# Cup-covered robot driven from a web page

**Who and why**
- Maker clubs and school classes need a small robot that learners put together in a weekend and drive from a phone browser.
- It wears an upturned cold-drink cup as its cover, so the electronics stay in view.
- A cheap product, about 20 a year.

**Must work with**
- The Raspberry Pi 2 Model B that the clubs own: 85 × 56 mm, holes on 58 × 49 mm, 40-pin header, 5 V and about 3 W.
- A clear 24 oz PP cup, closed end up: 96 mm over the rolled rim, about 88 mm inside it, 160 mm tall. It may be trimmed.

**Driving**
- Forward, back, left and right, fast and slow. It turns on the spot.
- At least 0.4 m/s forward on freshly charged batteries.
- Stops from full speed within 0.6 m without falling over.
- 1.5 hours of driving per charge.
- Smooth, level indoor floors.

**Size and mass**
- At most 270 mm high, 130 mm wide and 125 mm long.
- At most 450 g, ready to drive.

**Handling and safety**
- The cover lifts off by hand. The batteries are then charged or taken out without tools.
- The memory card can be changed by hand with the computer in place.
- Anyone can cut the drives without lifting the cover.
- Batteries and motor wiring stay under the cover, away from the floor.
- Batteries have their own protection circuits.

**Open**
- Layout, drive, materials, processes and suppliers.

**Design reasoning**

**What the brief fixes**

The cup and the computer settle most of the room. I carry 400 g, or 3.9 N, through the loads; the parts add up to about 375 g. Four cases matter: driving off, braking, a jammed wheel, and the whole weight on one support. Below, x runs along the axle, y to the rear and z up from the floor.

**Fitting a computer into a cup**

1. **The computer stands on its short edge.** Flat, its diagonal is √(85² + 56²) = 102 mm, and the cup's mouth is 88 mm inside. Standing, its USB sockets face up and its card faces down. It leans back 14°, which keeps the boards near the middle of the narrowing cup and moves their weight to the rear.

2. **A stock motor driver board stacks in front of it**, 11 mm away on the 40-pin header. Its two dual bridges give 1.2 A a channel. Loose bridge modules would cost less but need more wiring by learners. The computer has no radio, so a Wi-Fi stick goes into one USB socket.

3. **The deck lies above the wheels**, its top at 79 mm. A low deck between wheels set outside the cup would just fit the width: 96 + 2 × 15 = 126 mm plus gaps. With its top at 40 mm, though, the upright motors would rise 46 mm into the cup, where the boards stand. The high deck costs stability: the centre of mass is about 96 mm up.

**Two wheels and a sliding foot**

4. **Two 1:48 TT gear motors drive one wheel each.** Unequal speeds steer, and opposite speeds turn the robot on the spot. A steered axle would need a servo and could not do that.

5. **The motors stand upright**, shaft at the bottom, and their upper ends pass through the deck. The solder tabs then lie under the cup. Laid backward, each motor would reach 53 mm behind the axle, about 14 mm past the deck's edge there. Lying motors would move the centre of mass some 4 mm further back ((37 g × 38 mm + 22 g × 8 mm) / 400 g), which I give up.

6. **The wheels are 66 mm in diameter.** At 6 V and 0.02 N m the motor still turns at 200 × (1 − 0.02/0.08) = 150 rpm, which gives 0.52 m/s. A 51 mm wheel would only just reach 0.4 m/s. There is no tyre.

7. **The third support is a fixed skid**, touching 50 mm behind the axle. A castor is another bought part with a swivel; a skid slides every way on the smooth floors asked for. A fourth foot, part of the base, hangs in front. Without it nothing would catch a nod forward when the drives lose power. Touching the floor it would rock against the skid, so it stays 2 mm clear. Once it lands, its tip is 45 mm ahead of the centre of mass, and the robot tips over it only at 9.81 × 45/96 = 4.6 m/s²; sliding at a friction of 0.4 brakes at 3.9 m/s² at most. Its 4 g move the centre of mass 0.5 mm forward.

**Does each drive have enough?**

8. Each axis works out as follows:
   - **Need:** at 0.5 m/s² the mass takes 0.4 × 0.5 = 0.2 N. The skid carries about 1.0 N while accelerating and drags 0.4 N at a friction of 0.4. So 0.6 N × 33 mm / 2 = 0.010 N m a wheel.
   - **Motor and gearbox:** 0.02 N m steady, 0.08 N m stalled.
   - **Against a wall:** at a friction of about 0.35 the wheel slips at 1.65 N × 0.35 × 33 mm = 0.019 N m, well before the motor stalls.
   - **Shaft:** with the whole weight on one wheel, 4 N acts 12.5 mm outside the gearbox, so the flatted nylon shaft sees about 5 MPa.
   - **Mount:** stall torque puts 0.08 / 0.0175 = 4.6 N on each of two M3 screws.

**Keeping a tall robot upright**

9. **Both batteries stand behind the axle**, as far back as the cup lets them. Under the deck they would sit lower, but outside the cover. The centre of mass is about 7.5 mm behind the axle, so the skid lifts at 9.81 × 7.5/96 = 0.8 m/s² of braking. The controller therefore ramps at 0.5 m/s², backs at no more than 0.3 m/s and never stops by shorting the motors.

10. **There are two supplies.** A 5 V, 1 A power bank feeds the computer and stick, 3.5 W. It could not also feed two jammed motors at 0.85 A each. Those run from a 7.4 V, 0.6 Ah PP3 block rated at 2 A. The pulse width ends at 70 %, which is 5.9 V from a full block.

11. **The power bank leans 3° with the cup's wall.** Upright, its top would reach a radius of 39 mm, where the cup has 35.

**Four printed shapes**

12. At 20 sets a year no moulding tool pays, so all made parts are filament prints. Base and holder are separate because each has a flat face for the bed and features rising from it; joined, one side would need support.

   - **Base, PETG**, which bears the warmth under the cup better than PLA. It has a 97 × 5 mm deck, 8 mm motor cheeks and the front foot, and prints top face down. The foot's layers lie across it, but the whole weight at a friction of 0.4 bends its root with only 1.6 N × 67 mm / 100 mm³ = 1 MPa.
   - **Holder, PETG.** It carries the boards, both batteries and four guides for the cup. Its posts lean less than 15°, so they print upright without support.
   - **Wheels, PETG.** The outer face lies on the bed, so the spokes bend along the layers.
   - **Skid, PLA**, the harder plastic for a sole that wears. It is solid, which also puts weight behind the axle.

**Hands, plugs and leads**

13. **The computer's power plug sticks out of the cup**, through a cut-out 41 mm wide and 52 mm high that flares at the rim. The bridges take their 3.3 V from the computer, so pulling this plug stops the drives without a separate switch.

14. **The card comes out from below.** A shaft of about 22 × 20 mm through holder and deck lets a fingertip press the card out and slide it down a groove.

15. **The leads stay in the cup, all but one USB loop.** Motor leads run from the terminals across the driver board to the tabs, where hot-melt glue takes their pull. The USB lead runs round inside the cup and loops out to the plug.

**Bought parts**

Cup, computer with card, Wi-Fi stick, driver board with header and terminals, two gear motors, power bank, PP3 block with clip and two-pole plug, USB lead, hook-up wire, ties, hot-melt glue, standoffs, screws and lock nuts.

**Making**

- Print base, holder, skid and two wheels.
- Mark the cup's cut-out and cut it from the rim with scissors.
- Solder header and terminals to the driver board, and leads to the motors.

**Assembly**

1. Screw the holder to the deck, two screws from above and two from below.
2. Put the motor nuts in their pockets, then bolt the skid to its rib.
3. Pass the motors up through the deck, bolt them and glue the leads.
4. Push on the wheels, backing up the inner shaft ends, and fit their screws.
5. Tie in the power bank, then mount the computer, with its card in, and the driver board.
6. Stand the PP3 block in its bay, close its releasable tie and snap on the clip.
7. Plug in the Wi-Fi stick, connect all leads and lower the cup over the power plug.

For charging, lift the cup. The block comes out by hand; the power bank charges in place with its outlet plug pulled.

**Check against the brief**

- Commands and turning on the spot: the two independent drives allow them all; the control page and its speed ramps are software, still to be written and tested.
- Speed: met by calculation, about 0.5 m/s at 0.02 N m on a full block.
- Stopping: to be tested. On the ramp it works out at 0.69² / (2 × 0.5) = 0.48 m, which leaves 0.12 m of the 0.6 m, or under 0.2 s, for the command's delay over Wi-Fi. The 0.5 m/s² is below the 0.8 m/s² that lifts the skid, but nothing measures the real speed. After a power loss or a pulled plug the robot coasts and may nod forward onto its front foot. By calculation the foot holds it, but that sum leaves out the swing of the nod, so it may still fall. Before release this must be tried by switching the bridges off at full speed, with no hand on the robot.
- Driving time, 1.5 h: met by calculation. The block gives 0.6 Ah / 0.3 A = 2 h; the power bank gives 9.6 Wh × 0.85 / 3.5 W = 2.3 h.
- Height: met, 239 of 270 mm. Width: met, about 117 of 130 mm over the left wheel and the USB loop. Length: met, 110 of 125 mm.
- Mass: met, 400 g allowed for, of 450 g.
- Smooth, level floors: to be tested, above all in reverse. On rubber or carpet the skid can dig in and throw the robot over.
- Cover, batteries and card by hand: met by layout. The cup's grip is to be tested; the cup is no handle for lifting.
- Cutting the drives: met by the outside plug, with the coasting risk above.
- Batteries and motor wiring under the cover: met, all above the deck's top at 79 mm.
- Battery protection: met, each has its own circuit. The driver board has no fuse.
- Computer: fits. The holder's posts take its two upper holes, 49 mm apart, and a slot takes its lower edge. Its upper corners reach a radius of 30 mm, where the cup has 35.
- Cup: fit not shown. The power bank's top clears the wall by only 0.2 mm as drawn, which a stock cup's tolerance can use up. Bought cups must be measured there before release; if they run tight, the bank must move inward.
- Cheap, 20 a year: printing suits the volume; not costed. Bought parts and print hours must be priced before release.
- Built by learners in a weekend: not shown; a trial build with a class must be timed, soldering included.

Three more trade-offs: a downward slope of 4.5° lifts the skid and lays the robot on its front foot, that foot strikes any edge over 2 mm high, and without encoders the robot won't hold an exact straight line.

design.py (build123d, millimetres) builds the pieces and their assembly, and ends with product, the parts list, where each made piece names the folder of its shop programs. Part 1 of 2:

FILE: design.py
"""A two-wheeled printed robot with a Raspberry Pi and a motor HAT under an upturned cold-drink cup."""

import math

from build123d import *


ON_FLOOR = (Align.CENTER, Align.CENTER, Align.MIN)
HANGING = (Align.CENTER, Align.CENTER, Align.MAX)
SIDES = (-1, 1)
EDGE = 0.5  # chamfer of bed edges and lead-ins
LAYER = 0.2  # of the printed pieces
M3_HOLE = 3.4
M25_HOLE = 2.9

# TT gear motor 1:48; its shaft is z, its motor lies at -x
TT_W, TT_T = 22.5, 18.8  # gearbox
TT_NOSE, TT_BACK = 11.3, 26.3  # gearbox ends, from the shaft
TT_NECK, TT_CAN, TT_CAP, TT_END = 37.5, 45.5, 50.5, 53  # ends of cradle, can, brush cap and strap
TT_CAN_D, TT_CAN_FLATS = 20.2, 15.1  # size 130 motor
TT_SHAFT, TT_FLATS, TT_STUB = 5.4, 3.7, 9
TT_HOLE_X, TT_HOLE_Y = 20.5, 8.75  # M3 mounting holes
TT_LUG, TT_PEG, TT_HOOK = 14.3, 11, 33
TT_TAB_X, TT_TAB_Y, TT_TAB = 49, 4.5, 2.5  # solder tabs
TT_CASE_SCREWS = [(-23, 4.5), (-23, -4.5)]
MOTOR_X = 19.2  # inner face of each gearbox
GLUE_R, GLUE_L, GLUE_Z = 7.3, 23, 13.4  # hot-melt over the tabs takes the pull of the leads

# Wheel
WHEEL_D, WHEEL_W, RIM_T = 66, 15, 4
WHEEL_X = 58  # outer face
SPOKES, SPOKE_W, SPOKE_DEPTH, WINDOW_R = 5, 5, 11, 3
HUB_D, HUB_L, HUB_FLOOR = 14, 18.5, 3.2
HUB_HOLE, HUB_RECESS = 2.4, 5.2  # retaining screw
HUB_BRIDGE, HUB_BRIDGE_L = 2.6, 4.4
HUB_PLAY = 0.2  # pushes on the TT shaft, 5.4 with two flats 3.7 apart, which carry the torque
AXLE_Z = WHEEL_D / 2
SHAFT_END = WHEEL_X - MOTOR_X - TT_T - TT_STUB  # below the wheel's outer face

# Base
DECK_D, DECK_T, DECK_Z = 97, 5, 79
BRIDGE_X = 27.5  # half width of the deck between its two openings
OPENING_X, OPENING_Y, OPENING_R = 40.5, 27, 44
NOTCH_Y = 13  # half length of the motor's passage
FRONT_X, FRONT_R = 22, 42  # opening between the deck's rim and the block that carries the boards
FACE_Y, APRON_Z = -17, 65  # that block's front face, and its lower edge
CARD_WAY_Y, CARD_WAY_L = 9, 30  # behind it a finger reaches up to the memory card, whose push-push slot lets it out
CARD_PLAY = 0.3  # of the groove that leads the card
CHEEK_T, CHEEK_Y, CHEEK_Z, CHEEK_R = 8, 14.5, 48.5, 4
CHEEK_X = MOTOR_X - CHEEK_T
WEB_T, WEB_Z = 2.2, 62  # rear wall between the cheeks
NUT_POCKET, NUT_POCKET_AF = 2, 5.8  # for ISO 10511 M3
RIB_T, RIB_Y, RIB_Z = 8, 42, 62  # the skid is bolted to its side
SKID_BOLTS, SKID_BOLT_Z = (26, 37), 68
MOTOR_BOLT_Z = AXLE_Z + TT_HOLE_X
CATCH_W, CATCH_Y, CATCH_TIP, CATCH_ROOT, CATCH_R = 6, -46, 7, 10, 3  # front foot: width, front face, lengths at tip and root
CATCH_GAP = 2  # it hangs this far above the floor and catches a nod forward

# Skid: the third foot, a curved blade on the centre plane
SKID_W, SKID_R, SKID_Y = 9, 38, 50  # its sole slides on the floor, SKID_Y behind the axle
SKID_EDGE = 0.8
SKID_BACK, SKID_BACK_R = (43, 47), 130  # its hollow back, behind the axle at the sole and at the deck
SOLE_T, SOLE_FILLET, TOE_ANGLE = 5, 9, 15  # the sole curves on into a round toe, which rides over edges in reverse
SKID_SLOT, SKID_SLOTS = 10, [(172, 44), (222, 15)]  # width; start angle and span

# Computer: Raspberry Pi 2 B; x across, y up the board from the card end, z toward the viewer
LEAN = 14  # the boards lean back
PI_Y, PI_Z = -9.5, 90  # lower edge of its back
PI_W, PI_L, PI_T, BOARD_R = 56, 85, 1.4, 3
HOLE_X, HOLE_LOW, HOLE_HIGH, BOARD_HOLE = 24.5, 3.5, 61.5, 2.7  # Raspberry Pi pattern 58 x 49
PITCH, HEADER_ROWS, HEADER_Y = 2.54, 20, 32.5
HEADER_BAR, SOCKET_H = 2.5, 8.5
PORT_TOP = 87
USB_X, USB_SIZE, USB_PORTS = (-19, -1), (13.2, 17.2, 15.6), (3.9, 12.3)  # two stacked USB-A sockets
LAN_X, LAN_SIZE = 17.75, (16, 21.3, 13.5)  # RJ45
POWER_Y, POWER_Z, HDMI_Y, AUDIO_Y = 10.6, 1.4, 32, 53.5
PORT_SIDE = PI_W / 2 + 1
CARD_SIZE, CARD_OUT, CARD_BEHIND = (11, 15, 0.8), 2.5, 0.3  # microSD
USB_A, USB_A_IN = (12, 4.5), 9  # USB-A shell, and how far it enters
MICRO_B, MICRO_B_IN = (6.85, 1.8), 4  # USB micro-B shell
SOCKET_GRIP = 0.05  # the sockets' spring fingers press this far on a plug or card
TAIL, PORT_TAIL = 1, 2  # the header's leads and the sockets' legs stand this far out of the computer's back
PORT_LEGS_Y = (71, 77)

# Driver board: a stock DC and stepper motor HAT, in the computer's x and y; its header and terminals come loose and are soldered in
HAT_L, HAT_T = 65, 1.6
HAT_NOTCH = (17, 2)
STANDOFF_L = HEADER_BAR + SOCKET_H
HAT_Z = PI_T + STANDOFF_L
HAT_FACE = HAT_Z + HAT_T
PIN_HOLE, TERMINAL_HOLE = 1, 1.2
TERMINAL_X, TERMINAL_PITCH = 23.6, 3.5
TERMINAL_D, TERMINAL_H, TERMINAL_ENTRY = 6.6, 8.5, 3
TERMINALS = {"J3": (5, 16), "J4": (5, 33.8), "J2": (2, 53.2)}  # poles and middle: M1 M2, M3 M4, supply
HEADER_PINS = [(-HOLE_X + side * PITCH / 2, HEADER_Y + (k - (HEADER_ROWS - 1) / 2) * PITCH) for k in range(HEADER_ROWS) for side in (1, -1)]
BREAKOUT_HOLES = [(-19.5, 2.5 + k * PITCH) for k in range(25)]
FIELD_X, FIELD_Y = -15.2, 7.5
FIELD_HOLES = [(FIELD_X + i * PITCH, FIELD_Y + k * PITCH) for i in range(4) for k in range(19)]
TOP_HOLES = [(-13.7 + i * PITCH, 58.3 + k * PITCH) for i in range(13) for k in range(3)]
PWM_HOLES = [(-4.4, 23.4 + k * PITCH) for k in range(4)]
OPEN_HOLES = [*BREAKOUT_HOLES, *FIELD_HOLES, *TOP_HOLES, *PWM_HOLES]
PAD_D, PAD_T, JUMPER_PAD = 1.9, 0.1, (1.6, 1)
ADDRESS_X, JUMPER_Y, PULL_DOWN_Y = [-3.3 + k * 2.7 for k in range(5)], 37, 41.5
JUMPERS = [*[(x, JUMPER_Y) for x in ADDRESS_X], (2.3, 46.7)]
TSSOP28, SSOP24, SO8 = (4.4, 9.7, 1.1, 14, 0.65), (5.6, 7.8, 1.3, 12, 0.65), (3.9, 4.9, 1.5, 4, 1.27)  # body; legs a side, their pitch
DRIVER_CHIPS = [  # place, angle, package: PCA9685, two TB6612, the transistor against reversed leads, the HAT's memory
    ((3, 25.5), 90, TSSOP28), ((13.5, 16), 0, SSOP24), ((13.5, 33), 0, SSOP24), ((14.5, 53.3), 0, SO8), ((-1.8, 49), 90, SO8)]
LEG_L, LEG_W, LEG_H = 1, 0.3, 0.5
SMALL_PART, SMALL_END = (1.25, 2, 0.6), 0.4  # 0805
SMALL_PARTS = [*[((x, PULL_DOWN_Y), 0) for x in ADDRESS_X], ((6.7, 32), 90), ((6.7, 15.4), 90),
               ((3.4, 19.6), 0), ((7, 19.6), 0), ((9, 54), 0), ((4, 54.5), 0)]
CAPACITORS, CAPACITOR_D, CAPACITOR_H, CAPACITOR_FOOT = [(13.3, 24.5), (13.3, 41.5)], 5, 5.4, (5.3, 5.3, 0.8)  # 47 uF
LAMP_AT, LAMP_SIZE = (6.3, 54), (1.25, 2, 1)

# Wi-Fi stick, power bank, USB lead, motor battery with its clip and plug
STICK_CAP, STICK_SHELL = (15, 7, 6.5), 12.5
BANK_D, BANK_L = 21, 91
BANK_X, BANK_Y, BANK_Z, BANK_LEAN = 8, 27.5, 1.6, 3  # its foot above the deck; it leans with the cup's rear wall
BANK_PORT, BANK_CHARGE_PORT = (-3, 0), (0, 5.8)
A_GRIP, A_GRIP_TOP, A_SHELL, A_RELIEF = (14.5, 7.5, 16.5), 10, 10, 4
MICRO_GRIP, MICRO_SHELL, MICRO_RELIEF = (11, 6.5, 14), 6, 3.5
RELIEF_D, USB_CABLE_D, WIRE_D, THIN_WIRE_D = 4.2, 2.6, 1.3, 1.2
BLOCK_SIZE, BLOCK_R = (26.5, 17.5, 46.2), 2.2  # case of the motor battery, IEC 6LR61 (PP3)
SNAP_PITCH, SNAP_STUD, SNAP_SOCKET, SNAP_H = 12.7, 5.8, 8.6, 2.3  # PP3 snap terminals
CLIP_SIZE, CLIP_LEADS_Z = (26, 13, 5.5), 3.8
LINK_SOCKET, LINK_PLUG, LINK_IN = (11, 7.5, 5), (10, 5.7, 3.4), 6  # two-pole battery plug
LINK_AT, LINK_ANGLE, LINK_PITCH = (-6.5, 19.5, HAT_FACE + 7), -35, 2.5

# Holder for the boards and both batteries
FOOT_T, FOOT_NOTCH_X, STEP_H = 2, 20.5, 4
LEDGE_BACK, LEDGE_H = 0.5, 15
LIP_H, SLOT_PLAY = 1, 0.4
FORK_W, FORK_T, FORK_TOP = 10, 5, 5  # a fork round the lower standoff's screw head takes the power plug's push and pull
FORK_KNEE, FORK_SLOPE = 2, 40  # its underside rises over the right motor
FORK_SLOT, FORK_DEPTH = 5.4, 2.4  # for the head of an ISO 7045 M2.5
POST_X, POST_T, POST_FOOT, POST_KNEE = 21.5, 10.5, 27, 9  # two posts behind the computer
PAD_LOW, PAD_HIGH = 59, 65
POCKET_PLAY, POCKET_WALL, POCKET_H = 0.4, 2.2, 15  # the power bank's pocket
SPINE_BACK, SPINE_H = 8, 42  # the pocket's front runs on upward, between power bank and computer
TIE_W, TIE_T, TIE_HEAD, TIE_Z = 2.5, 1, (3.6, 5, 4.7), 35  # a cable tie draws the power bank against it
TIE_PULL, TIE_HEAD_ANGLE = 0.1, 24
BAY_Y, BAY_Z, BAY_PLAY, BAY_R = 17.5, 6.4, 0.3, 3  # the motor battery stands between the left post and the power bank
BAY_X = BLOCK_SIZE[1] / 2 + BAY_PLAY - POST_X
BAY_WINDOW = 9  # where bay and pocket run together
BLOCK_TIE_Z, BLOCK_TIE_POST = 24, (11, 24)  # a releasable tie draws it against that post, over the post's front and rear edge
FRONT_SCREWS = [(s * (MOTOR_X - CHEEK_T / 2), 7.5) for s in SIDES]  # from above into the cheeks
REAR_SCREWS = [(s * (POST_X + BRIDGE_X) / 2, 20) for s in SIDES]  # from below into the posts
PILOT_D, PILOT_DEPTH = 2.4, 12.5
GUIDE_W, GUIDE_TIP, GUIDE_TIP_T = 5, 40.7, 1.2  # four tapered guides centre the cup from 4 aside
GUIDE_GRIP = 0.8  # they spread its slit, springy mouth this far, so that it clamps them and pulls off by hand
FRONT_GUIDE_ANGLE, FRONT_GUIDE_H, GUIDE_SEAT = -53, 6, 3
REAR_GUIDE_ANGLE, REAR_GUIDE_H, REAR_GUIDE_FOOT, REAR_GUIDE_SEAT = 45, 16, 34, 9

# Cup: stock 24 oz cold cup, 96 over the rolled bead; its inside as radius and height above the rim
CUP_WALL, CUP_H, CUP_BLEND = 0.4, 160, 1
CUP_RIM_D, BEAD_R = 96, 2.1
CUP_INSIDE = [
    (CUP_RIM_D / 2 - 2 * BEAD_R, BEAD_R),
    (42.3, 16), (41.2, 18), (38.7, 44), (37.5, 47),  # two shoulders near the mouth
    (32.6, 131.5), (31.4, 134), (30.8, 147.5),  # shoulder and stacking step
    (29.1, 149), (30, CUP_H - CUP_WALL),  # the top band has a back taper
    (24.5, CUP_H - CUP_WALL), (21.5, 156), (17, 156), (15.5, 156.7), (0, 156.7)]  # standing ring and sunk, stepped bottom
FLUTES, FLUTE_ANGLE, FLUTE_R, FLUTE_AT, FLUTE_Z = 3, -10, 14, 42.2, 149
# The cut-out for the power plug is cut from the rim upward, with scissors
GATE_FRONT, GATE_REAR, GATE_H, GATE_R = -25, 16, 52, 10
GATE_MOUTH, GATE_FLARE = 6, 10

STACK = Plane(origin=(0, PI_Y, PI_Z), x_dir=(1, 0, 0), z_dir=(0, -math.cos(math.radians(LEAN)), math.sin(math.radians(LEAN))))
STACK_ON_DECK = Plane(origin=STACK.origin - Vector(0, 0, DECK_Z), x_dir=STACK.x_dir, z_dir=STACK.z_dir)
BANK_ON_DECK = Location((BANK_X, BANK_Y, BANK_Z), (BANK_LEAN, 0, 0))


def on_stack(x, y, z):
    """A point in the computer's coordinates, in the robot's."""
    return tuple(STACK.from_local_coords((x, y, z)))


def terminal_poles(name):
    poles, middle = TERMINALS[name]
    return [(TERMINAL_X, middle + (k - (poles - 1) / 2) * TERMINAL_PITCH) for k in range(poles)]


# ---------------------------------------------------------------- made pieces


def cup_radius(z):
    """Inside the cup, between its bead and its first shoulder."""
    (r0, z0), (r1, z1) = CUP_INSIDE[:2]
    return r0 + (r1 - r0) * (z - z0) / (z1 - z0)


def radial_planes(angle):
    """Upright planes through the cup's axis, on the right and on the left; x points outward."""
    return [Plane.XZ.rotated((0, 0, a)) for a in (angle, 180 - angle)]


def card_way():
    """The shaft between the cheeks, measured from the deck's top. A fingertip slides the memory card along the groove in its sloping front."""
    with BuildPart() as way:
        with BuildSketch(STACK_ON_DECK.offset(-CARD_BEHIND - CARD_SIZE[2])):
            Rectangle(2 * CHEEK_X, 2 * CARD_WAY_L)
        extrude(amount=-CARD_WAY_L)
        with BuildSketch(STACK_ON_DECK):
            Rectangle(CARD_SIZE[0] + 2 * CARD_PLAY, 2 * CARD_WAY_L)
        extrude(amount=-CARD_WAY_L)
        split(bisect_by=Plane.XZ.offset(-CARD_WAY_Y))
    return way.part


def make_base():
    """Deck with two cheeks for the gear motors, a rib for the skid and a front foot. The deck's top is z = 0."""
    underside = Plane.XY.offset(-DECK_T)
    with BuildPart() as base:
        Cylinder(DECK_D / 2, DECK_T, align=HANGING)
        chamfer(base.edges().filter_by(GeomType.CIRCLE), EDGE)
        with BuildSketch() as openings:  # the motors rise through them
            with Locations(((BRIDGE_X + OPENING_X) / 2, 0)):
                Rectangle(OPENING_X - BRIDGE_X, 2 * OPENING_Y)
            Circle(OPENING_R, mode=Mode.INTERSECT)
            with Locations(((MOTOR_X + BRIDGE_X) / 2, 0)):
                Rectangle(BRIDGE_X - MOTOR_X, 2 * NOTCH_Y)
            fillet([v for v in openings.vertices() if v.X > MOTOR_X + 1], 2)
            mirror(about=Plane.YZ)
        extrude(amount=-DECK_T, mode=Mode.SUBTRACT)
        with BuildSketch(underside):  # cheeks
            with GridLocations(2 * MOTOR_X - CHEEK_T, 0, 2, 1):
                Rectangle(CHEEK_T, 2 * CHEEK_Y)
        extrude(amount=CHEEK_Z - DECK_Z + DECK_T)
        fillet(base.edges().filter_by(Axis.X).group_by(Axis.Z)[0], CHEEK_R)
        with Locations((0, CHEEK_Y, -DECK_T)):
            Box(2 * CHEEK_X, WEB_T, DECK_Z - DECK_T - WEB_Z, align=(Align.CENTER, Align.MAX, Align.MAX))
        with Locations((0, FACE_Y, -DECK_T)):  # apron
            Box(2 * BRIDGE_X, -NOTCH_Y - FACE_Y, DECK_Z - DECK_T - APRON_Z, align=(Align.CENTER, Align.MIN, Align.MAX))
        with BuildSketch() as front:
            with Locations((0, FACE_Y)):
                Rectangle(2 * FRONT_X, FRONT_R, align=(Align.CENTER, Align.MAX))
            Circle(FRONT_R, mode=Mode.INTERSECT)
            fillet([v for v in front.vertices() if v.Y < FACE_Y - 1], 3)
        extrude(amount=-DECK_T, mode=Mode.SUBTRACT)
        with BuildSketch(Plane.YZ) as catch:  # front foot, with a bar back to the apron
            Polygon((FACE_Y + 1, 0), (CATCH_Y, 0), (CATCH_Y, CATCH_GAP - DECK_Z), (CATCH_Y + CATCH_TIP, CATCH_GAP - DECK_Z),
                    (CATCH_Y + CATCH_ROOT, -CATCH_ROOT), (FACE_Y + 1, -CATCH_ROOT), align=None)
            fillet([v for v in catch.vertices() if v.X < FACE_Y and v.Y < -1], CATCH_R)
        extrude(amount=CATCH_W / 2, both=True)
        add(card_way(), mode=Mode.SUBTRACT)
        with BuildSketch(Plane.XZ.offset(-CHEEK_Y)) as rib:
            with Locations((-SKID_W / 2, -DECK_T)):
                Rectangle(RIB_T, DECK_Z - DECK_T - RIB_Z, align=(Align.MAX, Align.MAX))
            chamfer(rib.vertices().group_by(Axis.Y)[0], EDGE)
        extrude(amount=CHEEK_Y - RIB_Y)
        skid_bolts = [(y, SKID_BOLT_Z - DECK_Z) for y in SKID_BOLTS]
        motor_bolts = [(s * TT_HOLE_Y, MOTOR_BOLT_Z - DECK_Z) for s in SIDES]
        with BuildSketch(Plane.YZ):
            with Locations(*motor_bolts, *skid_bolts):
                Circle(M3_HOLE / 2)
        extrude(amount=MOTOR_X, both=True, mode=Mode.SUBTRACT)
        with BuildSketch(Plane.YZ):
            with Locations(*motor_bolts):
                RegularPolygon(NUT_POCKET_AF / 2, 6, major_radius=False, rotation=30)
        extrude(amount=CHEEK_X + NUT_POCKET, both=True, mode=Mode.SUBTRACT)
        with BuildSketch(Plane.YZ.offset(-SKID_W / 2 - RIB_T)):
            with Locations(*skid_bolts):
                RegularPolygon(NUT_POCKET_AF / 2, 6, major_radius=False, rotation=30)
        extrude(amount=NUT_POCKET, mode=Mode.SUBTRACT)
        with Locations(*REAR_SCREWS):
            Cylinder(M3_HOLE / 2, DECK_T, align=HANGING, mode=Mode.SUBTRACT)
        with Locations(*FRONT_SCREWS):
            Cylinder(PILOT_D / 2, PILOT_DEPTH, align=HANGING, mode=Mode.SUBTRACT)
            Cone(PILOT_D / 2, PILOT_D / 2 + EDGE, EDGE, align=HANGING, mode=Mode.SUBTRACT)
    return base.part


def make_holder():
    """Foot, ledge and posts for the computer, pockets for both batteries, guides for the cup. It stands on z = 0."""
    side_view = lambda y, z: tuple(STACK_ON_DECK.from_local_coords((0, y, z)))[1:]
    seat = lambda z: (cup_radius(z) + GUIDE_GRIP, z)
    foot_r, guide_back = seat(GUIDE_SEAT)[0], GUIDE_TIP - GUIDE_TIP_T
    bore, pocket = BANK_D / 2 + POCKET_PLAY, BANK_ON_DECK * Pos(0, POCKET_PLAY)  # the power bank lies against its front
    spine_back = lambda z: BANK_Y + POCKET_PLAY - SPINE_BACK - (z - BANK_Z) * math.tan(math.radians(BANK_LEAN))
    bay_w, bay_l = BLOCK_SIZE[1] + 2 * BAY_PLAY, BLOCK_SIZE[0] + 2 * BAY_PLAY
    bay_front, bay_rear = (BAY_Y + s * bay_l / 2 for s in SIDES)
    with BuildPart() as holder:
        # the power bank's leaning pocket, whose front runs on as the spine
        with Locations(pocket * Pos(0, 0, SPINE_H)):
            Cylinder(bore + POCKET_WALL, SPINE_H + POCKET_H, align=HANGING)
        split(bisect_by=Plane.XY)
        with BuildSketch(Plane.YZ):
            Polygon((spine_back(POCKET_H), POCKET_H), (DECK_D, POCKET_H), (DECK_D, BANK_L), (spine_back(BANK_L), BANK_L), align=None)
        extrude(amount=BRIDGE_X, both=True, mode=Mode.SUBTRACT)

        # foot
        with BuildSketch():
            Circle(guide_back + EDGE)
            Rectangle(2 * BRIDGE_X, DECK_D, mode=Mode.INTERSECT)
            with Locations(*[(s * BRIDGE_X, 0) for s in SIDES]):
                RectangleRounded(2 * (BRIDGE_X - FOOT_NOTCH_X), 2 * NOTCH_Y, 1, mode=Mode.SUBTRACT)
            with Locations((0, FACE_Y)):
                Rectangle(2 * FRONT_X, FRONT_R, align=(Align.CENTER, Align.MAX), mode=Mode.SUBTRACT)
        extrude(amount=FOOT_T)

        # the motor battery's bay
        with BuildSketch() as walls:
            with Locations((BAY_X, LEDGE_BACK)):
                Rectangle(bay_w + 2 * POCKET_WALL, bay_rear + POCKET_WALL - LEDGE_BACK, align=(Align.CENTER, Align.MIN))
            fillet(walls.vertices().group_by(Axis.Y)[-1].sort_by(Axis.X)[0], BAY_R)
            with Locations((-FOOT_NOTCH_X, NOTCH_Y)):  # the left motor rises here
                Rectangle(BRIDGE_X, 2 * NOTCH_Y, align=(Align.MAX, Align.MAX), mode=Mode.SUBTRACT)
        extrude(amount=POCKET_H)
        with Locations((BAY_X, BAY_Y, BAY_Z)):
            Box(bay_w, bay_l, POCKET_H, align=ON_FLOOR, mode=Mode.SUBTRACT)
        with BuildSketch(Plane.XY.offset(POCKET_H - EDGE)):
            with Locations((BAY_X, BAY_Y)):
                Rectangle(bay_w, bay_l)
        extrude(amount=EDGE, taper=-45, mode=Mode.SUBTRACT)
        with Locations((BAY_X, bay_front, FOOT_T)):  # the front screw's head lies well below its floor
            Box(bay_w, NOTCH_Y - bay_front, BAY_Z, align=(Align.CENTER, Align.MIN, Align.MIN), mode=Mode.SUBTRACT)
        with Locations((BAY_X, bay_rear, BAY_Z)):
            Box(BANK_X - BAY_X, BAY_WINDOW, POCKET_H, align=(Align.MIN, Align.MAX, Align.MIN), mode=Mode.SUBTRACT)

        # the power bank's bore
        with Locations(pocket):
            Cylinder(bore, BANK_L, align=ON_FLOOR, mode=Mode.SUBTRACT)
            with Locations((0, 0, SPINE_H)):
                Cone(bore - EDGE, bore + EDGE, 2 * EDGE, align=HANGING, mode=Mode.SUBTRACT)

        # ledge: the computer's lower edge stands in its slot
        with BuildSketch():
            with Locations((0, FACE_Y)):
                Rectangle(2 * FOOT_NOTCH_X, LEDGE_BACK - FACE_Y, align=(Align.CENTER, Align.MIN))
            with Locations((-BRIDGE_X, FACE_Y)):  # guard in front of the left motor
                Rectangle(BRIDGE_X, -NOTCH_Y - FACE_Y, align=(Align.MIN, Align.MIN))
        extrude(amount=LEDGE_H)
        with Locations((0, FACE_Y, 0)):  # low step in front of the right motor
            Box(BRIDGE_X, -NOTCH_Y - FACE_Y, STEP_H, align=Align.MIN)
        slot = PI_T + SLOT_PLAY
        with BuildSketch(Plane.YZ):
            Polygon(side_view(0, 0), side_view(LEDGE_H, 0), side_view(LEDGE_H, LEDGE_H), side_view(LIP_H, LEDGE_H),
                    side_view(LIP_H, slot + EDGE), side_view(LIP_H - EDGE, slot), side_view(0, slot), align=None)
        extrude(amount=BRIDGE_X, both=True, mode=Mode.SUBTRACT)
        add(card_way(), mode=Mode.SUBTRACT)
        with BuildSketch(STACK_ON_DECK.offset(-CARD_OUT)):  # the memory card passes over the front wall as the computer goes in
            with Locations((0, EDGE - CARD_OUT)):
                Rectangle(2 * CHEEK_X, LEDGE_H, align=(Align.CENTER, Align.MIN))
        extrude(amount=LEDGE_H, mode=Mode.SUBTRACT)
        with BuildSketch(STACK_ON_DECK):  # the groove ends below the seated card
            Rectangle(2 * CHEEK_X, 2 * (CARD_OUT + EDGE))
        extrude(amount=-CARD_OUT, mode=Mode.SUBTRACT)

        # fork: it holds the computer's lower edge sideways
        inner, outer = (HOLE_X + s * FORK_W / 2 for s in SIDES)
        fork_foot = FORK_KNEE - FORK_W * math.tan(math.radians(FORK_SLOPE))
        with BuildSketch(STACK_ON_DECK):
            Polygon((inner, fork_foot), (outer, FORK_KNEE), (outer, FORK_TOP), (inner, FORK_TOP), align=None)
        extrude(amount=-FORK_T)
        with BuildSketch(STACK_ON_DECK):
            with Locations((HOLE_X, HOLE_LOW + FORK_SLOT / 2)):
                SlotCenterToCenter(FORK_SLOT, FORK_SLOT, rotation=90)
            with Locations((HOLE_X, FORK_TOP)):  # lead-in
                RegularPolygon(FORK_SLOT / 2 + EDGE, 4)
        extrude(amount=-FORK_DEPTH, mode=Mode.SUBTRACT)

        # posts: their pads carry the computer's upper holes
        for x in (POST_X, -BRIDGE_X):
            with BuildSketch(Plane.YZ.offset(x)):
                Polygon((NOTCH_Y, 0), (POST_FOOT, 0), (POST_FOOT, POST_KNEE), side_view(PAD_LOW - 2, -POST_T), side_view(PAD_HIGH, -POST_T),
                        side_view(PAD_HIGH, 0), side_view(PAD_LOW, 0), side_view(PAD_LOW - 1.4, -2), (NOTCH_Y, POST_KNEE), align=None)
            extrude(amount=BRIDGE_X - POST_X, dir=(1, 0, 0))
        with BuildSketch(STACK_ON_DECK):
            with Locations(*[(s * HOLE_X, HOLE_HIGH) for s in SIDES]):
                Circle(M25_HOLE / 2)
        extrude(amount=-POST_T, mode=Mode.SUBTRACT)

        # guides
        with BuildSketch(*radial_planes(FRONT_GUIDE_ANGLE)):
            Polygon((guide_back, 0), (foot_r, 0), seat(GUIDE_SEAT), (GUIDE_TIP, FRONT_GUIDE_H), (guide_back, FRONT_GUIDE_H), align=None)
        extrude(amount=GUIDE_W / 2, both=True)
        with BuildSketch(*radial_planes(REAR_GUIDE_ANGLE)):
            Polygon((REAR_GUIDE_FOOT, 0), (foot_r, 0), seat(GUIDE_SEAT), seat(REAR_GUIDE_SEAT),
                    (GUIDE_TIP, REAR_GUIDE_H), (guide_back, REAR_GUIDE_H), (REAR_GUIDE_FOOT, FOOT_T), align=None)
        extrude(amount=GUIDE_W / 2, both=True)

        with Locations(*FRONT_SCREWS):
            Cylinder(M3_HOLE / 2, FOOT_T, align=ON_FLOOR, mode=Mode.SUBTRACT)
        with Locations(*REAR_SCREWS):
            Cylinder(PILOT_D / 2, PILOT_DEPTH, align=ON_FLOOR, mode=Mode.SUBTRACT)
            Cone(PILOT_D / 2 + EDGE, PILOT_D / 2, EDGE, align=ON_FLOOR, mode=Mode.SUBTRACT)
    return holder.part


def make_wheel():
    """The outer face is z = 0, the hub points to +z."""
    with BuildPart() as wheel:
        Cylinder(WHEEL_D / 2, WHEEL_W, align=ON_FLOOR)
        chamfer(wheel.edges().filter_by(GeomType.CIRCLE), EDGE)
        with Locations((0, 0, SPOKE_DEPTH)):
            Cylinder(WHEEL_D / 2 - RIM_T, WHEEL_W, align=ON_FLOOR, mode=Mode.SUBTRACT)
        with BuildSketch() as windows:
            Circle(WHEEL_D / 2 - RIM_T)
            Circle(HUB_D / 2 + 2, mode=Mode.SUBTRACT)
            with PolarLocations(WHEEL_D / 4, SPOKES):
                Rectangle(WHEEL_D / 2, SPOKE_W, mode=Mode.SUBTRACT)
            fillet(windows.vertices(), WINDOW_R)
        extrude(amount=SPOKE_DEPTH, mode=Mode.SUBTRACT)
        Cylinder(HUB_D / 2, HUB_L, align=ON_FLOOR)
        chamfer(wheel.edges().group_by(Axis.Z)[-1], EDGE)
        with BuildSketch(Plane.XY.offset(SHAFT_END)):  # TT shaft
            Circle((TT_SHAFT + HUB_PLAY) / 2)
            Rectangle(TT_FLATS + HUB_PLAY, HUB_D, mode=Mode.INTERSECT)
        extrude(amount=HUB_L, mode=Mode.SUBTRACT)
        chamfer(wheel.faces().sort_by(Axis.Z)[-1].inner_wires()[0].edges(), EDGE)
        Cylinder(HUB_HOLE / 2, HUB_L, align=ON_FLOOR, mode=Mode.SUBTRACT)
        Cylinder(HUB_RECESS / 2, SHAFT_END - HUB_FLOOR, align=ON_FLOOR, mode=Mode.SUBTRACT)
        for layers, length in enumerate((HUB_BRIDGE_L, HUB_BRIDGE), 1):  # the recess is roofed by two crossed layers of short bridges
            Box(length, HUB_BRIDGE, SHAFT_END - HUB_FLOOR + layers * LAYER, align=ON_FLOOR, mode=Mode.SUBTRACT)
    return wheel.part


def make_skid():
    """Drawn from the side: x toward the rear, y above the floor."""
    middle, top = (SKID_Y, SKID_R), DECK_Z - DECK_T
    neck = SKID_Y - math.sqrt(SKID_R**2 - (RIB_Z - SKID_R) ** 2)
    with BuildPart() as skid:
        with BuildSketch() as blade:
            with BuildLine():
                toe = [Vector(middle) + Vector(0, -r).rotate(Axis.Z, TOE_ANGLE) for r in (SKID_R, SKID_R - SOLE_T)]
                instep = (SKID_BACK[0], SKID_R - math.sqrt((SKID_R - SOLE_T) ** 2 - (SKID_Y - SKID_BACK[0]) ** 2))
                sole = ThreePointArc((neck, RIB_Z), (SKID_Y - SKID_R, SKID_R), toe[0])
                TangentArc(*toe, tangent=sole % 1)
                RadiusArc(toe[1], instep, SKID_R - SOLE_T)
                RadiusArc(instep, (SKID_BACK[1], top), SKID_BACK_R)
                Polyline((SKID_BACK[1], top), (neck, top), (neck, RIB_Z))  # its tongue lies beside the base's rib
            make_face()
            fillet(blade.vertices().sort_by_distance(instep)[0], SOLE_FILLET)
        extrude(amount=SKID_W)
        sides = skid.edges().group_by(Axis.Z)
        chamfer(sides[0] + sides[-1], SKID_EDGE)
        for start, span in SKID_SLOTS:
            with BuildSketch() as slot:
                with BuildLine():
                    arcs = [CenterArc(middle, SKID_R - SOLE_T - inward, start, span) for inward in (0, SKID_SLOT)]
                    Line(arcs[0] @ 0, arcs[1] @ 0)
                    Line(arcs[0] @ 1, arcs[1] @ 1)
                make_face()
                fillet(slot.vertices(), 2)
            extrude(amount=SKID_W, dir=(0, 0, 1), mode=Mode.SUBTRACT)
        with Locations(*[(y, SKID_BOLT_Z) for y in SKID_BOLTS]):
            Cylinder(M3_HOLE / 2, SKID_W, align=ON_FLOOR, mode=Mode.SUBTRACT)
    return skid.part


# ---------------------------------------------------------------- bought: cup


def cup_body(grow):
    """The room inside the cup above the middle of its bead, larger by grow."""
    half = [(cup_radius(-BEAD_R), -BEAD_R), *CUP_INSIDE[1:-1]]
    with BuildPart() as body:
        with BuildSketch(Plane.XZ) as section:
            Polygon(*half, *[(-r, z) for r, z in reversed(half)], align=None)
            fillet([v for v in section.vertices() if v.Y > 0], CUP_BLEND)
            if grow:
                offset(amount=grow)
            with Locations((0, BEAD_R)):
                Rectangle(CUP_H, CUP_H, align=Align.MIN, mode=Mode.INTERSECT)
        revolve(axis=Axis.Z)
        with Locations((0, 0, FLUTE_Z + grow)):
            with PolarLocations(FLUTE_AT, FLUTES, FLUTE_ANGLE):
                Cone(FLUTE_R - grow, FLUTE_R - grow + 0.5, 15, align=ON_FLOOR, mode=Mode.SUBTRACT)
    return body.part


def make_cup():
    """It stands on its bead, z = 0."""
    with BuildPart() as cup:
        add(cup_body(CUP_WALL))
        add(cup_body(0), mode=Mode.SUBTRACT)
        with BuildSketch(Plane.XZ):  # the wall rolls outward and nearly meets itself
            with Locations((CUP_RIM_D / 2 - BEAD_R, BEAD_R)):
                Circle(BEAD_R)
                Circle(BEAD_R - CUP_WALL, mode=Mode.SUBTRACT)
                Polygon((0, 0), (-BEAD_R, 2 * BEAD_R), (-2 * BEAD_R, 0), align=None, mode=Mode.SUBTRACT)
        revolve(axis=Axis.Z)
        with BuildSketch(Plane.YZ) as gate:
            Polygon((GATE_REAR + GATE_MOUTH, -1), (GATE_REAR, GATE_FLARE), (GATE_REAR, GATE_H),
                    (GATE_FRONT, GATE_H), (GATE_FRONT, GATE_FLARE), (GATE_FRONT - GATE_MOUTH, -1), align=None)
            fillet(gate.vertices().group_by(Axis.Y)[-1], GATE_R)
        extrude(amount=DECK_D, mode=Mode.SUBTRACT)
    return cup.part


# ---------------------------------------------------------------- bought: TT gear motor


def can_section(grow=0):
    with BuildSketch() as section:
        Circle(TT_CAN_D / 2 + grow)
        Rectangle(TT_W + 1, TT_CAN_FLATS + 2 * grow, mode=Mode.INTERSECT)
    return section.sketch


def across_motor(x):
    return Plane(origin=(-x, 0, TT_T / 2), x_dir=(0, 1, 0), z_dir=(-1, 0, 0))


def make_gearbox():
    with BuildPart() as box:
        with Locations(((TT_NOSE - TT_BACK) / 2, 0, 0)):
            Box(TT_NOSE + TT_BACK, TT_W, TT_T, align=ON_FLOOR)
        fillet(box.edges().filter_by(Axis.Z).group_by(Axis.X)[-1], 5)
        chamfer(box.edges().group_by(Axis.Z)[0] + box.edges().group_by(Axis.Z)[-1], 0.3)
        with BuildSketch(across_motor(TT_BACK)):  # cradle round the motor
            add(can_section((TT_W - TT_CAN_D) / 2 - 0.1))
            add(can_section(), mode=Mode.SUBTRACT)
        extrude(amount=TT_NECK - TT_BACK)
        with Locations(*[(-TT_HOOK, s * (TT_W / 2 + 0.1), TT_T / 2) for s in SIDES]):
            Box(2, 1.6, 3)  # hooks for the strap
        with BuildSketch(Plane.XY.offset(TT_T / 2)):  # front lug
            with Locations((TT_LUG - 2, 0)):
                SlotCenterToCenter(4, 5.4)
            with Locations((TT_LUG, 0)):
                Circle(1.5, mode=Mode.SUBTRACT)
        extrude(amount=1.5, both=True)
        with Locations((0, 0, 0), (0, 0, TT_T)):
            Cylinder(3.8, 1.2)  # bearing collars
        with Locations((-TT_PEG, 0, 0)):
            Cylinder(2, 2, align=HANGING)
        with Locations(*[(-TT_HOLE_X, s * TT_HOLE_Y, 0) for s in SIDES]):
            Cylinder(1.5, 3 * TT_T, mode=Mode.SUBTRACT)
        with Locations(*[(x, y, 0) for x, y in TT_CASE_SCREWS]):
            Cylinder(1.9, 2, align=ON_FLOOR, mode=Mode.SUBTRACT)
        Cylinder(TT_SHAFT / 2 + 0.1, 3 * TT_T, mode=Mode.SUBTRACT)
    return box.part


def make_motor_can():
    with BuildPart() as can:
        with BuildSketch(across_motor(TT_BACK)):
            add(can_section())
        extrude(amount=TT_CAN - TT_BACK)
        with Locations(*[(-TT_TAB_X, s * TT_TAB_Y, (TT_T + TT_CAN_FLATS) / 2) for s in SIDES]):
            Box(0.4, 2.2, TT_TAB, align=ON_FLOOR)  # solder tabs
        with Locations(*[(x, y, 2) for x, y in TT_CASE_SCREWS]):
            Cylinder(1.7, 1.5, align=HANGING)  # heads of the case screws, drawn as part of the can
    return can.part


def make_brush_cap():
    with BuildPart() as cap:
        with BuildSketch(across_motor(TT_CAN)):
            add(can_section())
        extrude(amount=TT_CAP - TT_CAN)
        fillet(cap.edges().group_by(Axis.X)[0], 1)
        with BuildSketch(across_motor(TT_CAP)):
            Circle(5)
        extrude(amount=TT_END - 1 - TT_CAP)
    return cap.part


def make_motor_strap():
    length = TT_END - TT_HOOK + 3
    with BuildPart() as strap:
        with BuildSketch(Plane.XY.offset(TT_T / 2)) as loop:
            with Locations((-TT_END, 0)):
                Rectangle(length, TT_W + 1.6, align=(Align.MIN, Align.CENTER))
            with Locations((1 - TT_END, 0)):
                Rectangle(length, TT_W - 0.2, align=(Align.MIN, Align.CENTER), mode=Mode.SUBTRACT)
            fillet(loop.vertices().group_by(Axis.X)[0], 3)
            fillet([v for v in loop.vertices() if abs(v.X - 1 + TT_END) < 0.01], 2)
        extrude(amount=3.5, both=True)
        with Locations((-TT_HOOK, 0, TT_T / 2)):
            Box(2.2, 2 * TT_W, 3.4, mode=Mode.SUBTRACT)
    return strap.part


def make_lead_glue():
    with BuildPart() as glue:
        with BuildSketch(Plane.XY.offset(GLUE_Z)):
            with Locations((-TT_CAP, 0)):
                Ellipse(GLUE_R, GLUE_L / 2)
                Rectangle(GLUE_L, GLUE_L, align=(Align.MIN, Align.CENTER), mode=Mode.INTERSECT)
        revolve(axis=Axis((-TT_CAP, 0, GLUE_Z), (0, 1, 0)))
        split(bisect_by=Plane.YZ.offset(-TT_CAN - 1.5), keep=Keep.BOTTOM)
        for motor_part in (make_motor_can(), make_brush_cap(), make_motor_strap()):
            add(motor_part, mode=Mode.SUBTRACT)
    return glue.part


def make_output_shaft():
    with BuildPart() as shaft:
        with BuildSketch(Plane.XY.offset(-TT_STUB)):
            Circle(TT_SHAFT / 2)
            Rectangle(TT_FLATS, TT_SHAFT, mode=Mode.INTERSECT)
        extrude(amount=TT_T + 2 * TT_STUB)
        with Locations((0, 0, TT_T / 2)):
            Cylinder(TT_SHAFT / 2, TT_T + 1.2)  # round in its bearings
        with Locations((0, 0, TT_T + TT_STUB), (0, 0, -TT_STUB)):
            Cylinder(0.85, 14, mode=Mode.SUBTRACT)  # for the wheel's screw
    return shaft.part


# ---------------------------------------------------------------- bought: computer


def usb_mouth(x, z):
    """Looks out of a USB-A port of the computer."""
    return Plane(origin=(x, PORT_TOP, PI_T + z), x_dir=(1, 0, 0), z_dir=(0, 1, 0))


POWER_MOUTH = Plane(origin=(PORT_SIDE, POWER_Y, PI_T + POWER_Z), x_dir=(0, 1, 0), z_dir=(1, 0, 0))


def make_computer_board():
    with BuildPart() as board:
        with BuildSketch():
            RectangleRounded(PI_W, PI_L, BOARD_R, align=(Align.CENTER, Align.MIN))
            with Locations(*[(s * HOLE_X, y) for s in SIDES for y in (HOLE_LOW, HOLE_HIGH)]):
                Circle(BOARD_HOLE / 2, mode=Mode.SUBTRACT)
        extrude(amount=PI_T)
    return board.part


def make_computer_sockets():
    from_top = (Align.CENTER, Align.MAX, Align.MIN)
    from_side = (Align.MAX, Align.CENTER, Align.MIN)
    with BuildPart() as sockets:
        with Locations(*[(x, PORT_TOP, PI_T) for x in USB_X]):
            Box(*USB_SIZE, align=from_top)
        with Locations((LAN_X, PORT_TOP, PI_T)):
            Box(*LAN_SIZE, align=from_top)
        fillet(sockets.edges().filter_by(Axis.Y).group_by(Axis.Z)[-1], 0.6)
        with BuildSketch(*[usb_mouth(x, z) for x in USB_X for z in USB_PORTS]):
            Rectangle(USB_A[0], USB_A[1] - SOCKET_GRIP)
        extrude(amount=-USB_A_IN, mode=Mode.SUBTRACT)
        with BuildSketch(Plane.XY.offset(PI_T + USB_SIZE[2])):  # lanced spring fingers
            with Locations(*[(x + s * 3, PORT_TOP - 1) for x in USB_X for s in SIDES]):
                Trapezoid(3.4, 6, 82, align=(Align.CENTER, Align.MAX))
                with Locations((0, -0.4)):
                    Trapezoid(2.6, 5.6, 82, align=(Align.CENTER, Align.MAX), mode=Mode.SUBTRACT)
        extrude(amount=-0.3, mode=Mode.SUBTRACT)
        with Locations((LAN_X, PORT_TOP, PI_T + 3.5)):  # RJ45 mouth and latch way
            Box(11.8, 14, 7, align=from_top, mode=Mode.SUBTRACT)
        with Locations((LAN_X, PORT_TOP, PI_T + 1)):
            Box(4.2, 14, 3, align=from_top, mode=Mode.SUBTRACT)
        ports = [*[(x, USB_SIZE[0]) for x in USB_X], (LAN_X, LAN_SIZE[0])]
        with Locations(*[(x + s * width / 2, y) for x, width in ports for s in SIDES for y in PORT_LEGS_Y]):
            Box(0.4, 1.6, PORT_TAIL, align=HANGING)  # legs of the shields
        with Locations((PORT_SIDE, POWER_Y, PI_T)):
            Box(5.6, 7.6, 2 * POWER_Z, align=from_side)
        with BuildSketch(POWER_MOUTH):
            Rectangle(MICRO_B[0], MICRO_B[1] - SOCKET_GRIP)
        extrude(amount=-MICRO_B_IN, mode=Mode.SUBTRACT)
        with Locations((PORT_SIDE, HDMI_Y, PI_T)):
            Box(11.5, 15, 6, align=from_side)
        with Locations((PORT_SIDE, HDMI_Y, PI_T + 0.8)):
            Box(7, 14, 4.5, align=from_side, mode=Mode.SUBTRACT)
        with Locations((0, 1.5, 0)):  # card slot on the back
            Box(CARD_SIZE[0] + 2, 12, 1.4, align=(Align.CENTER, Align.MIN, Align.MAX))
        with Locations((0, -CARD_OUT, -0.3)):
            Box(*CARD_SIZE[:2], CARD_SIZE[2] - SOCKET_GRIP, align=(Align.CENTER, Align.MIN, Align.MAX), mode=Mode.SUBTRACT)
    return sockets.part


def make_computer_chips():
    parts = [  # x, y, size: processor, USB hub, display and camera connectors, audio socket, header's bar
        (-3, 31, (14, 14, 1.2)), (-4, 58, (9, 9, 1)), (0, 4, (22, 4, 5.5)), (16.5, 45, (22, 4, 5.5)),
        (PI_W / 2 - 6, AUDIO_Y, (12, 7, 6)), (-HOLE_X, HEADER_Y, (2 * PITCH, HEADER_ROWS * PITCH, HEADER_BAR))]
    with BuildPart() as chips:
        for x, y, size in parts:
            with Locations((x, y, PI_T)):
                Box(*size, align=ON_FLOOR)
        with BuildSketch(Plane(origin=(PI_W / 2, AUDIO_Y, PI_T + 3), z_dir=(1, 0, 0))):
            Circle(2.9)
            Circle(1.8, mode=Mode.SUBTRACT)
        extrude(amount=1.5)
        with Locations((-3, 31, 0)):  # memory
            Box(12, 12, 0.9, align=HANGING)
    return chips.part


def make_computer_pins():
    with BuildPart() as pins:
        with Locations(*[(x, y, PI_T + HEADER_BAR) for x, y in HEADER_PINS]):
            Box(0.64, 0.64, 6, align=ON_FLOOR)
        with Locations(*HEADER_PINS):
            Box(0.64, 0.64, TAIL, align=HANGING)
    return pins.part


def make_memory_card():
    with BuildPart() as card:
        Box(*CARD_SIZE, align=(Align.CENTER, Align.MIN, Align.MAX))
        fillet(card.edges().filter_by(Axis.Z).group_by(Axis.Y)[0], 0.8)
    return card.part


# ---------------------------------------------------------------- bought: driver board; the parts on its face stand on z = 0


def make_driver_board():
    """Its origin is the middle of the lower edge."""
    with BuildPart() as board:
        with BuildSketch():
            RectangleRounded(PI_W, HAT_L, BOARD_R, align=(Align.CENTER, Align.MIN))
            RectangleRounded(HAT_NOTCH[0], 2 * HAT_NOTCH[1], 1, mode=Mode.SUBTRACT)  # for a display's flat cable
            with Locations(*[(s * HOLE_X, y) for s in SIDES for y in (HOLE_LOW, HOLE_HIGH)]):
                Circle(BOARD_HOLE / 2, mode=Mode.SUBTRACT)
            with Locations(*HEADER_PINS, *OPEN_HOLES):
                Circle(PIN_HOLE / 2, mode=Mode.SUBTRACT)
            with Locations(*[pole for name in TERMINALS for pole in terminal_poles(name)]):
                Circle(TERMINAL_HOLE / 2, mode=Mode.SUBTRACT)
        extrude(amount=HAT_T)
    return board.part


def make_driver_pads():
    """Rings of the prototyping holes, and the address jumpers."""
    with BuildPart() as pads:
        with BuildSketch():
            with Locations(*OPEN_HOLES):
                Circle(PAD_D / 2)
                Circle(PIN_HOLE / 2, mode=Mode.SUBTRACT)
            with Locations(*JUMPERS):
                with GridLocations(0, JUMPER_PAD[1] + 0.4, 1, 2):
                    Rectangle(*JUMPER_PAD)
        extrude(amount=PAD_T)
    return pads.part


def make_driver_chips():
    with BuildPart() as chips:
        for place, angle, package in DRIVER_CHIPS:
            with Locations(Location(place, angle)):
                Box(*package[:3], align=ON_FLOOR)
        with Locations(*[Location(place, angle) for place, angle in SMALL_PARTS]):
            Box(SMALL_PART[0], SMALL_PART[1] - 2 * SMALL_END, SMALL_PART[2], align=ON_FLOOR)
        with Locations(*CAPACITORS):
            Box(*CAPACITOR_FOOT, align=ON_FLOOR)
    return chips.part


def make_driver_metal():
    """Legs of the chips, ends of the small parts and cans of the two capacitors."""
    with BuildPart() as metal:
        for place, angle, (width, _, _, legs, pitch) in DRIVER_CHIPS:
            with Locations(Location(place, angle)):
                with GridLocations(width + LEG_L, pitch, 2, legs):
                    Box(LEG_L, LEG_W, LEG_H, align=ON_FLOOR)
        with Locations(*[Location(place, angle) for place, angle in SMALL_PARTS]):
            with GridLocations(0, SMALL_PART[1] - SMALL_END, 1, 2):
                Box(SMALL_PART[0], SMALL_END, SMALL_PART[2], align=ON_FLOOR)
        with Locations(*[(x, y, CAPACITOR_FOOT[2]) for x, y in CAPACITORS]):
            Cylinder(CAPACITOR_D / 2, CAPACITOR_H - CAPACITOR_FOOT[2], align=ON_FLOOR)
        fillet(metal.edges().group_by(Axis.Z)[-1], 0.4)
    return metal.part


def make_driver_lamp():
    with BuildPart() as lamp:
        with Locations(LAMP_AT):
            Box(*LAMP_SIZE, align=ON_FLOOR)
        chamfer(lamp.edges().group_by(Axis.Z)[-1], 0.2)
    return lamp.part


def make_header_socket():
    """It stands on the board, z = 0."""
    with BuildPart() as strip:
        Box(2 * PITCH, HEADER_ROWS * PITCH, SOCKET_H, align=ON_FLOOR)
        with BuildSketch(Plane.XY.offset(SOCKET_H)):
            with GridLocations(PITCH, PITCH, 2, HEADER_ROWS):
                Rectangle(0.9, 0.9)
        extrude(amount=-6.5, mode=Mode.SUBTRACT)
    return strip.part


def make_header_contacts():
    with BuildPart() as contacts:
        with GridLocations(PITCH, PITCH, 2, HEADER_ROWS):
            Cylinder(0.4, 3, align=HANGING)
    return contacts.part


def terminal_housing(poles):
    """The wires enter from +x."""
    with BuildPart() as housing:
        Box(TERMINAL_D, poles * TERMINAL_PITCH, TERMINAL_H, align=ON_FLOOR)
        chamfer(housing.edges().filter_by(Axis.Y).group_by(Axis.Z)[-1], 2.5, 1)
        with GridLocations(0, TERMINAL_PITCH, 1, poles):
            with Locations((0, 0, TERMINAL_H)):
                Cylinder(1.4, 3, align=HANGING, mode=Mode.SUBTRACT)
            with Locations((TERMINAL_D / 2, 0, TERMINAL_ENTRY)):
                Box(TERMINAL_D + 2, 2.4, 2.8, mode=Mode.SUBTRACT)
    return housing.part


def terminal_clamps(poles):
    with BuildPart() as clamps:
        with GridLocations(0, TERMINAL_PITCH, 1, poles):
            Cylinder(0.5, 3.5, align=HANGING)  # pin
            with Locations((0, 0, TERMINAL_ENTRY)):  # cage
                Box(2, 2.4, 2.8)
                Box(2, 1.8, 2, mode=Mode.SUBTRACT)
            with Locations((0, 0, TERMINAL_H - 3)):  # screw head
                Cylinder(1.3, 2.4, align=ON_FLOOR)
            with Locations((0, 0, TERMINAL_H - 0.6)):
                Box(3, 0.5, 1.2, mode=Mode.SUBTRACT)
    return clamps.part


def make_motor_terminal():
    return terminal_housing(TERMINALS["J3"][0])


def make_motor_terminal_clamps():
    return terminal_clamps(TERMINALS["J3"][0])


def make_supply_terminal():
    return terminal_housing(TERMINALS["J2"][0])


def make_supply_terminal_clamps():
    return terminal_clamps(TERMINALS["J2"][0])


def make_standoff():
    with BuildPart() as standoff:
        with BuildSketch():
            RegularPolygon(2.5, 6, major_radius=False)
            Circle(1.25, mode=Mode.SUBTRACT)
        extrude(amount=STANDOFF_L)
    return standoff.part


# ---------------------------------------------------------------- bought: plugs and batteries; a plug's tip is z = 0


def plug_shell(size, length, wall):
    with BuildPart() as shell:
        Box(*size, length, align=ON_FLOOR)
        with Locations((0, size[1] / 4 - wall / 2, 0)):
            Box(size[0] - 2 * wall, size[1] / 2 - wall, 0.7 * length, align=ON_FLOOR, mode=Mode.SUBTRACT)
    return shell.part


def make_stick_shell():
    return plug_shell(USB_A, STICK_SHELL, 0.3)


def make_stick_cap():
    with BuildPart() as cap:
        with Locations((0, 0, STICK_SHELL)):
            Box(*STICK_CAP, align=ON_FLOOR)
        fillet(cap.edges(), 0.8)
    return cap.part


def make_usb_a_shell():
    return plug_shell(USB_A, A_SHELL, 0.3)


def make_usb_a_grip():
    with BuildPart() as grip:
        for z, width in ((A_SHELL, A_GRIP[0]), (A_SHELL + A_GRIP[2], A_GRIP_TOP)):
            with BuildSketch(Plane.XY.offset(z)):
                RectangleRounded(width, A_GRIP[1], 2.5)
        loft()
        fillet(grip.edges().group_by(Axis.Z)[-1], 1.5)
        with Locations((0, 0, A_SHELL + A_GRIP[2])):
            Cylinder(RELIEF_D / 2 - 0.4, A_RELIEF, align=ON_FLOOR)
    return grip.part


def make_micro_shell():
    return plug_shell(MICRO_B, MICRO_SHELL, 0.25)


def micro_section(inset):
    with BuildSketch() as section:
        RectangleRounded(MICRO_GRIP[0] - 2 * inset, MICRO_GRIP[1] - 2 * inset, 1.6 - inset)
    return section.sketch


def make_micro_core():
    with BuildPart() as core:
        with BuildSketch(Plane.XY.offset(MICRO_SHELL)):
            add(micro_section(0.6))
        extrude(amount=MICRO_GRIP[2] + 2)
        fillet(core.edges().group_by(Axis.Z)[-1], 0.6)
        with Locations((0, 0, MICRO_SHELL + MICRO_GRIP[2] + 2)):
            Cylinder(RELIEF_D / 2, MICRO_RELIEF, align=ON_FLOOR)
    return core.part

def make_micro_sleeve():
    with BuildPart() as sleeve:
        with BuildSketch(Plane.XY.offset(MICRO_SHELL + 1)):
            add(micro_section(0))
            add(micro_section(0.6), mode=Mode.SUBTRACT)
        extrude(amount=MICRO_GRIP[2])
    return sleeve.part


def make_power_bank():
    with BuildPart() as bank:
        Cylinder(BANK_D / 2, BANK_L, align=ON_FLOOR)
        chamfer(bank.edges().filter_by(GeomType.CIRCLE), EDGE)
        with BuildSketch(Plane.XY.offset(BANK_L)):  # USB-A outlet and micro-B charging port
            with Locations(BANK_PORT):
                Rectangle(USB_A[0], USB_A[1] - SOCKET_GRIP)
            with Locations(BANK_CHARGE_PORT):
                Rectangle(*MICRO_B)
        extrude(amount=-USB_A_IN, mode=Mode.SUBTRACT)
    return bank.part


def make_bank_tie():
    """Closed round the power bank and the holder's spine; its origin is on the power bank's axis."""
    spine_r, bank_r = BANK_D / 2 + POCKET_PLAY + POCKET_WALL, BANK_D / 2 - TIE_PULL
    corner_x, corner_y = math.sqrt(spine_r**2 - SPINE_BACK**2), POCKET_PLAY - SPINE_BACK
    with BuildPart() as tie:
        with BuildSketch():
            with BuildLine():
                ThreePointArc((-corner_x, corner_y), (0, POCKET_PLAY - spine_r), (corner_x, corner_y))
                Line((corner_x, corner_y), (bank_r, 0))
                ThreePointArc((bank_r, 0), (0, bank_r), (-bank_r, 0))
                Line((-bank_r, 0), (-corner_x, corner_y))
            bundle = make_face()
            offset(amount=TIE_T)
            add(bundle, mode=Mode.SUBTRACT)
        extrude(amount=TIE_W / 2, both=True)
        with PolarLocations(BANK_D / 2, 1, TIE_HEAD_ANGLE):
            Box(*TIE_HEAD, align=(Align.MIN, Align.CENTER, Align.CENTER))
    return tie.part


def snap_terminals():
    with BuildSketch() as terminals:
        with Locations((SNAP_PITCH / 2, 0)):
            Circle(SNAP_STUD / 2)
        with Locations((-SNAP_PITCH / 2, 0)):
            Circle(SNAP_SOCKET / 2)
            Circle(SNAP_STUD / 2, mode=Mode.SUBTRACT)
    return terminals.sketch


def make_battery():
    """The block with its two snap terminals; it stands on z = 0."""
    with BuildPart() as block:
        with BuildSketch():
            RectangleRounded(*BLOCK_SIZE[:2], BLOCK_R)
        extrude(amount=BLOCK_SIZE[2])
        ends = block.edges().group_by(Axis.Z)
        chamfer(ends[0] + ends[-1], EDGE)
        with BuildSketch(Plane.XY.offset(BLOCK_SIZE[2])):
            add(snap_terminals())
        extrude(amount=SNAP_H)
    return block.part


def make_battery_tie():
    """Closed round the motor battery and the holder's left post, measured from the deck's centre."""
    front, rear = (BAY_Y + s * BLOCK_SIZE[0] / 2 for s in SIDES)
    left, right = (BAY_X + s * BLOCK_SIZE[1] / 2 for s in SIDES)
    with BuildPart() as tie:
        with BuildSketch() as loop:
            Polygon((left, front), (right - TIE_PULL, front), (right - TIE_PULL, rear), (left, rear),
                    *[(TIE_PULL - BRIDGE_X, y) for y in reversed(BLOCK_TIE_POST)], align=None)
            fillet([v for v in loop.vertices() if v.X > left - EDGE], BLOCK_R)
            bundle = loop.face()
            offset(amount=TIE_T)
            add(bundle, mode=Mode.SUBTRACT)
        extrude(amount=TIE_W / 2, both=True)
        with Locations(Location((BAY_X, rear + TIE_PULL), 90)):
            Box(*TIE_HEAD, align=(Align.MIN, Align.CENTER, Align.CENTER))
    return tie.part


def make_battery_clip():
    """Its leads leave a long side."""
    with BuildPart() as clip:
        Box(*CLIP_SIZE, align=ON_FLOOR)
        fillet(clip.edges().filter_by(Axis.Z), 4)
        fillet(clip.edges().group_by(Axis.Z)[-1], 1.2)
        extrude(snap_terminals(), amount=SNAP_H, mode=Mode.SUBTRACT)
    return clip.part


def make_link_socket():
    """Its mouth is x = 0."""
    with BuildPart() as socket:
        Box(*LINK_SOCKET, align=(Align.MIN, Align.CENTER, Align.CENTER))
        chamfer(socket.edges().filter_by(Axis.X), EDGE)
        Box(2 * LINK_IN, LINK_PLUG[1] - SOCKET_GRIP, LINK_PLUG[2], mode=Mode.SUBTRACT)
        with Locations((0, 0, LINK_PLUG[2] / 2)):  # keyway
            Box(2 * LINK_IN, 1.2, 0.8, mode=Mode.SUBTRACT)
    return socket.part


def make_link_plug():
    with BuildPart() as plug:
        with Locations((LINK_IN, 0, 0)):
            Box(*LINK_PLUG, align=(Align.MAX, Align.CENTER, Align.CENTER))
            with Locations((0, 0, LINK_PLUG[2] / 2)):  # key
                Box(LINK_PLUG[0], 1, 0.6, align=(Align.MAX, Align.CENTER, Align.CENTER))
        with Locations((LINK_IN - LINK_PLUG[0], 0, 0)):
            Box(LINK_PLUG[0] - LINK_IN, LINK_SOCKET[1] - 0.6, LINK_SOCKET[2] - 0.6, align=(Align.MIN, Align.CENTER, Align.CENTER))
    return plug.part


# ---------------------------------------------------------------- bought: screws and nuts


def pan_screw(d, length, head_d, head_h, point=0.0):
    with BuildPart() as screw:
        Cylinder(head_d / 2, head_h, align=ON_FLOOR)
        fillet(screw.edges().group_by(Axis.Z)[-1], 0.55 * head_h)
        with Locations((0, 0, head_h)):  # cross recess
            Box(0.9 * d, 0.22 * d, 0.6 * head_h, align=HANGING, mode=Mode.SUBTRACT)
            Box(0.22 * d, 0.9 * d, 0.6 * head_h, align=HANGING, mode=Mode.SUBTRACT)
        Cylinder(d / 2, length - point, align=HANGING)
        if point:
            with Locations((0, 0, -length)):
                Cone(0.1 * d, d / 2, point, align=ON_FLOOR)
    return screw.part


def lock_nut(d, flats, hexagon, height):
    with BuildPart() as nut:
        with BuildSketch():
            RegularPolygon(flats / 2, 6, major_radius=False)
        extrude(amount=hexagon)
        Cylinder(0.47 * flats, height, align=ON_FLOOR)  # collar round the nylon ring
        fillet(nut.edges().group_by(Axis.Z)[-1], 0.5)
        Cylinder(d / 2, height, align=ON_FLOOR, mode=Mode.SUBTRACT)
    return nut.part


def make_motor_screw():
    return pan_screw(3, 30, 5.6, 2.4)


def make_skid_screw():
    return pan_screw(3, 20, 5.6, 2.4)


def make_post_screw():
    return pan_screw(2.5, 16, 5, 2.1)


def make_board_screw():
    return pan_screw(2.5, 6, 5, 2.1)


def make_holder_screw():
    return pan_screw(2.9, 13, 5.5, 2.4, point=2.3)


def make_wheel_screw():
    return pan_screw(2.2, 9.5, 4.2, 1.8, point=1.8)


def make_m3_nut():
    return lock_nut(3, 5.5, 2.4, 4)


def make_post_nut():
    return lock_nut(2.5, 5, 2, 2.75)


# ---------------------------------------------------------------- places

DECK = Location((0, 0, DECK_Z))
MOTORS = [Plane(origin=(s * MOTOR_X, 0, AXLE_Z), x_dir=(0, 0, -1), z_dir=(s, 0, 0)).location for s in SIDES]  # left, right
WHEELS = [motor * Location((0, 0, WHEEL_X - MOTOR_X), (180, 0, 0)) for motor in MOTORS]
FLIP = Rotation(180, 0, 0)
COMPUTER = STACK.location
HAT = COMPUTER * Pos(0, 0, HAT_Z)
ON_HAT = HAT * Pos(0, 0, HAT_T)
SOCKET = HAT * Pos(-HOLE_X, HEADER_Y) * FLIP
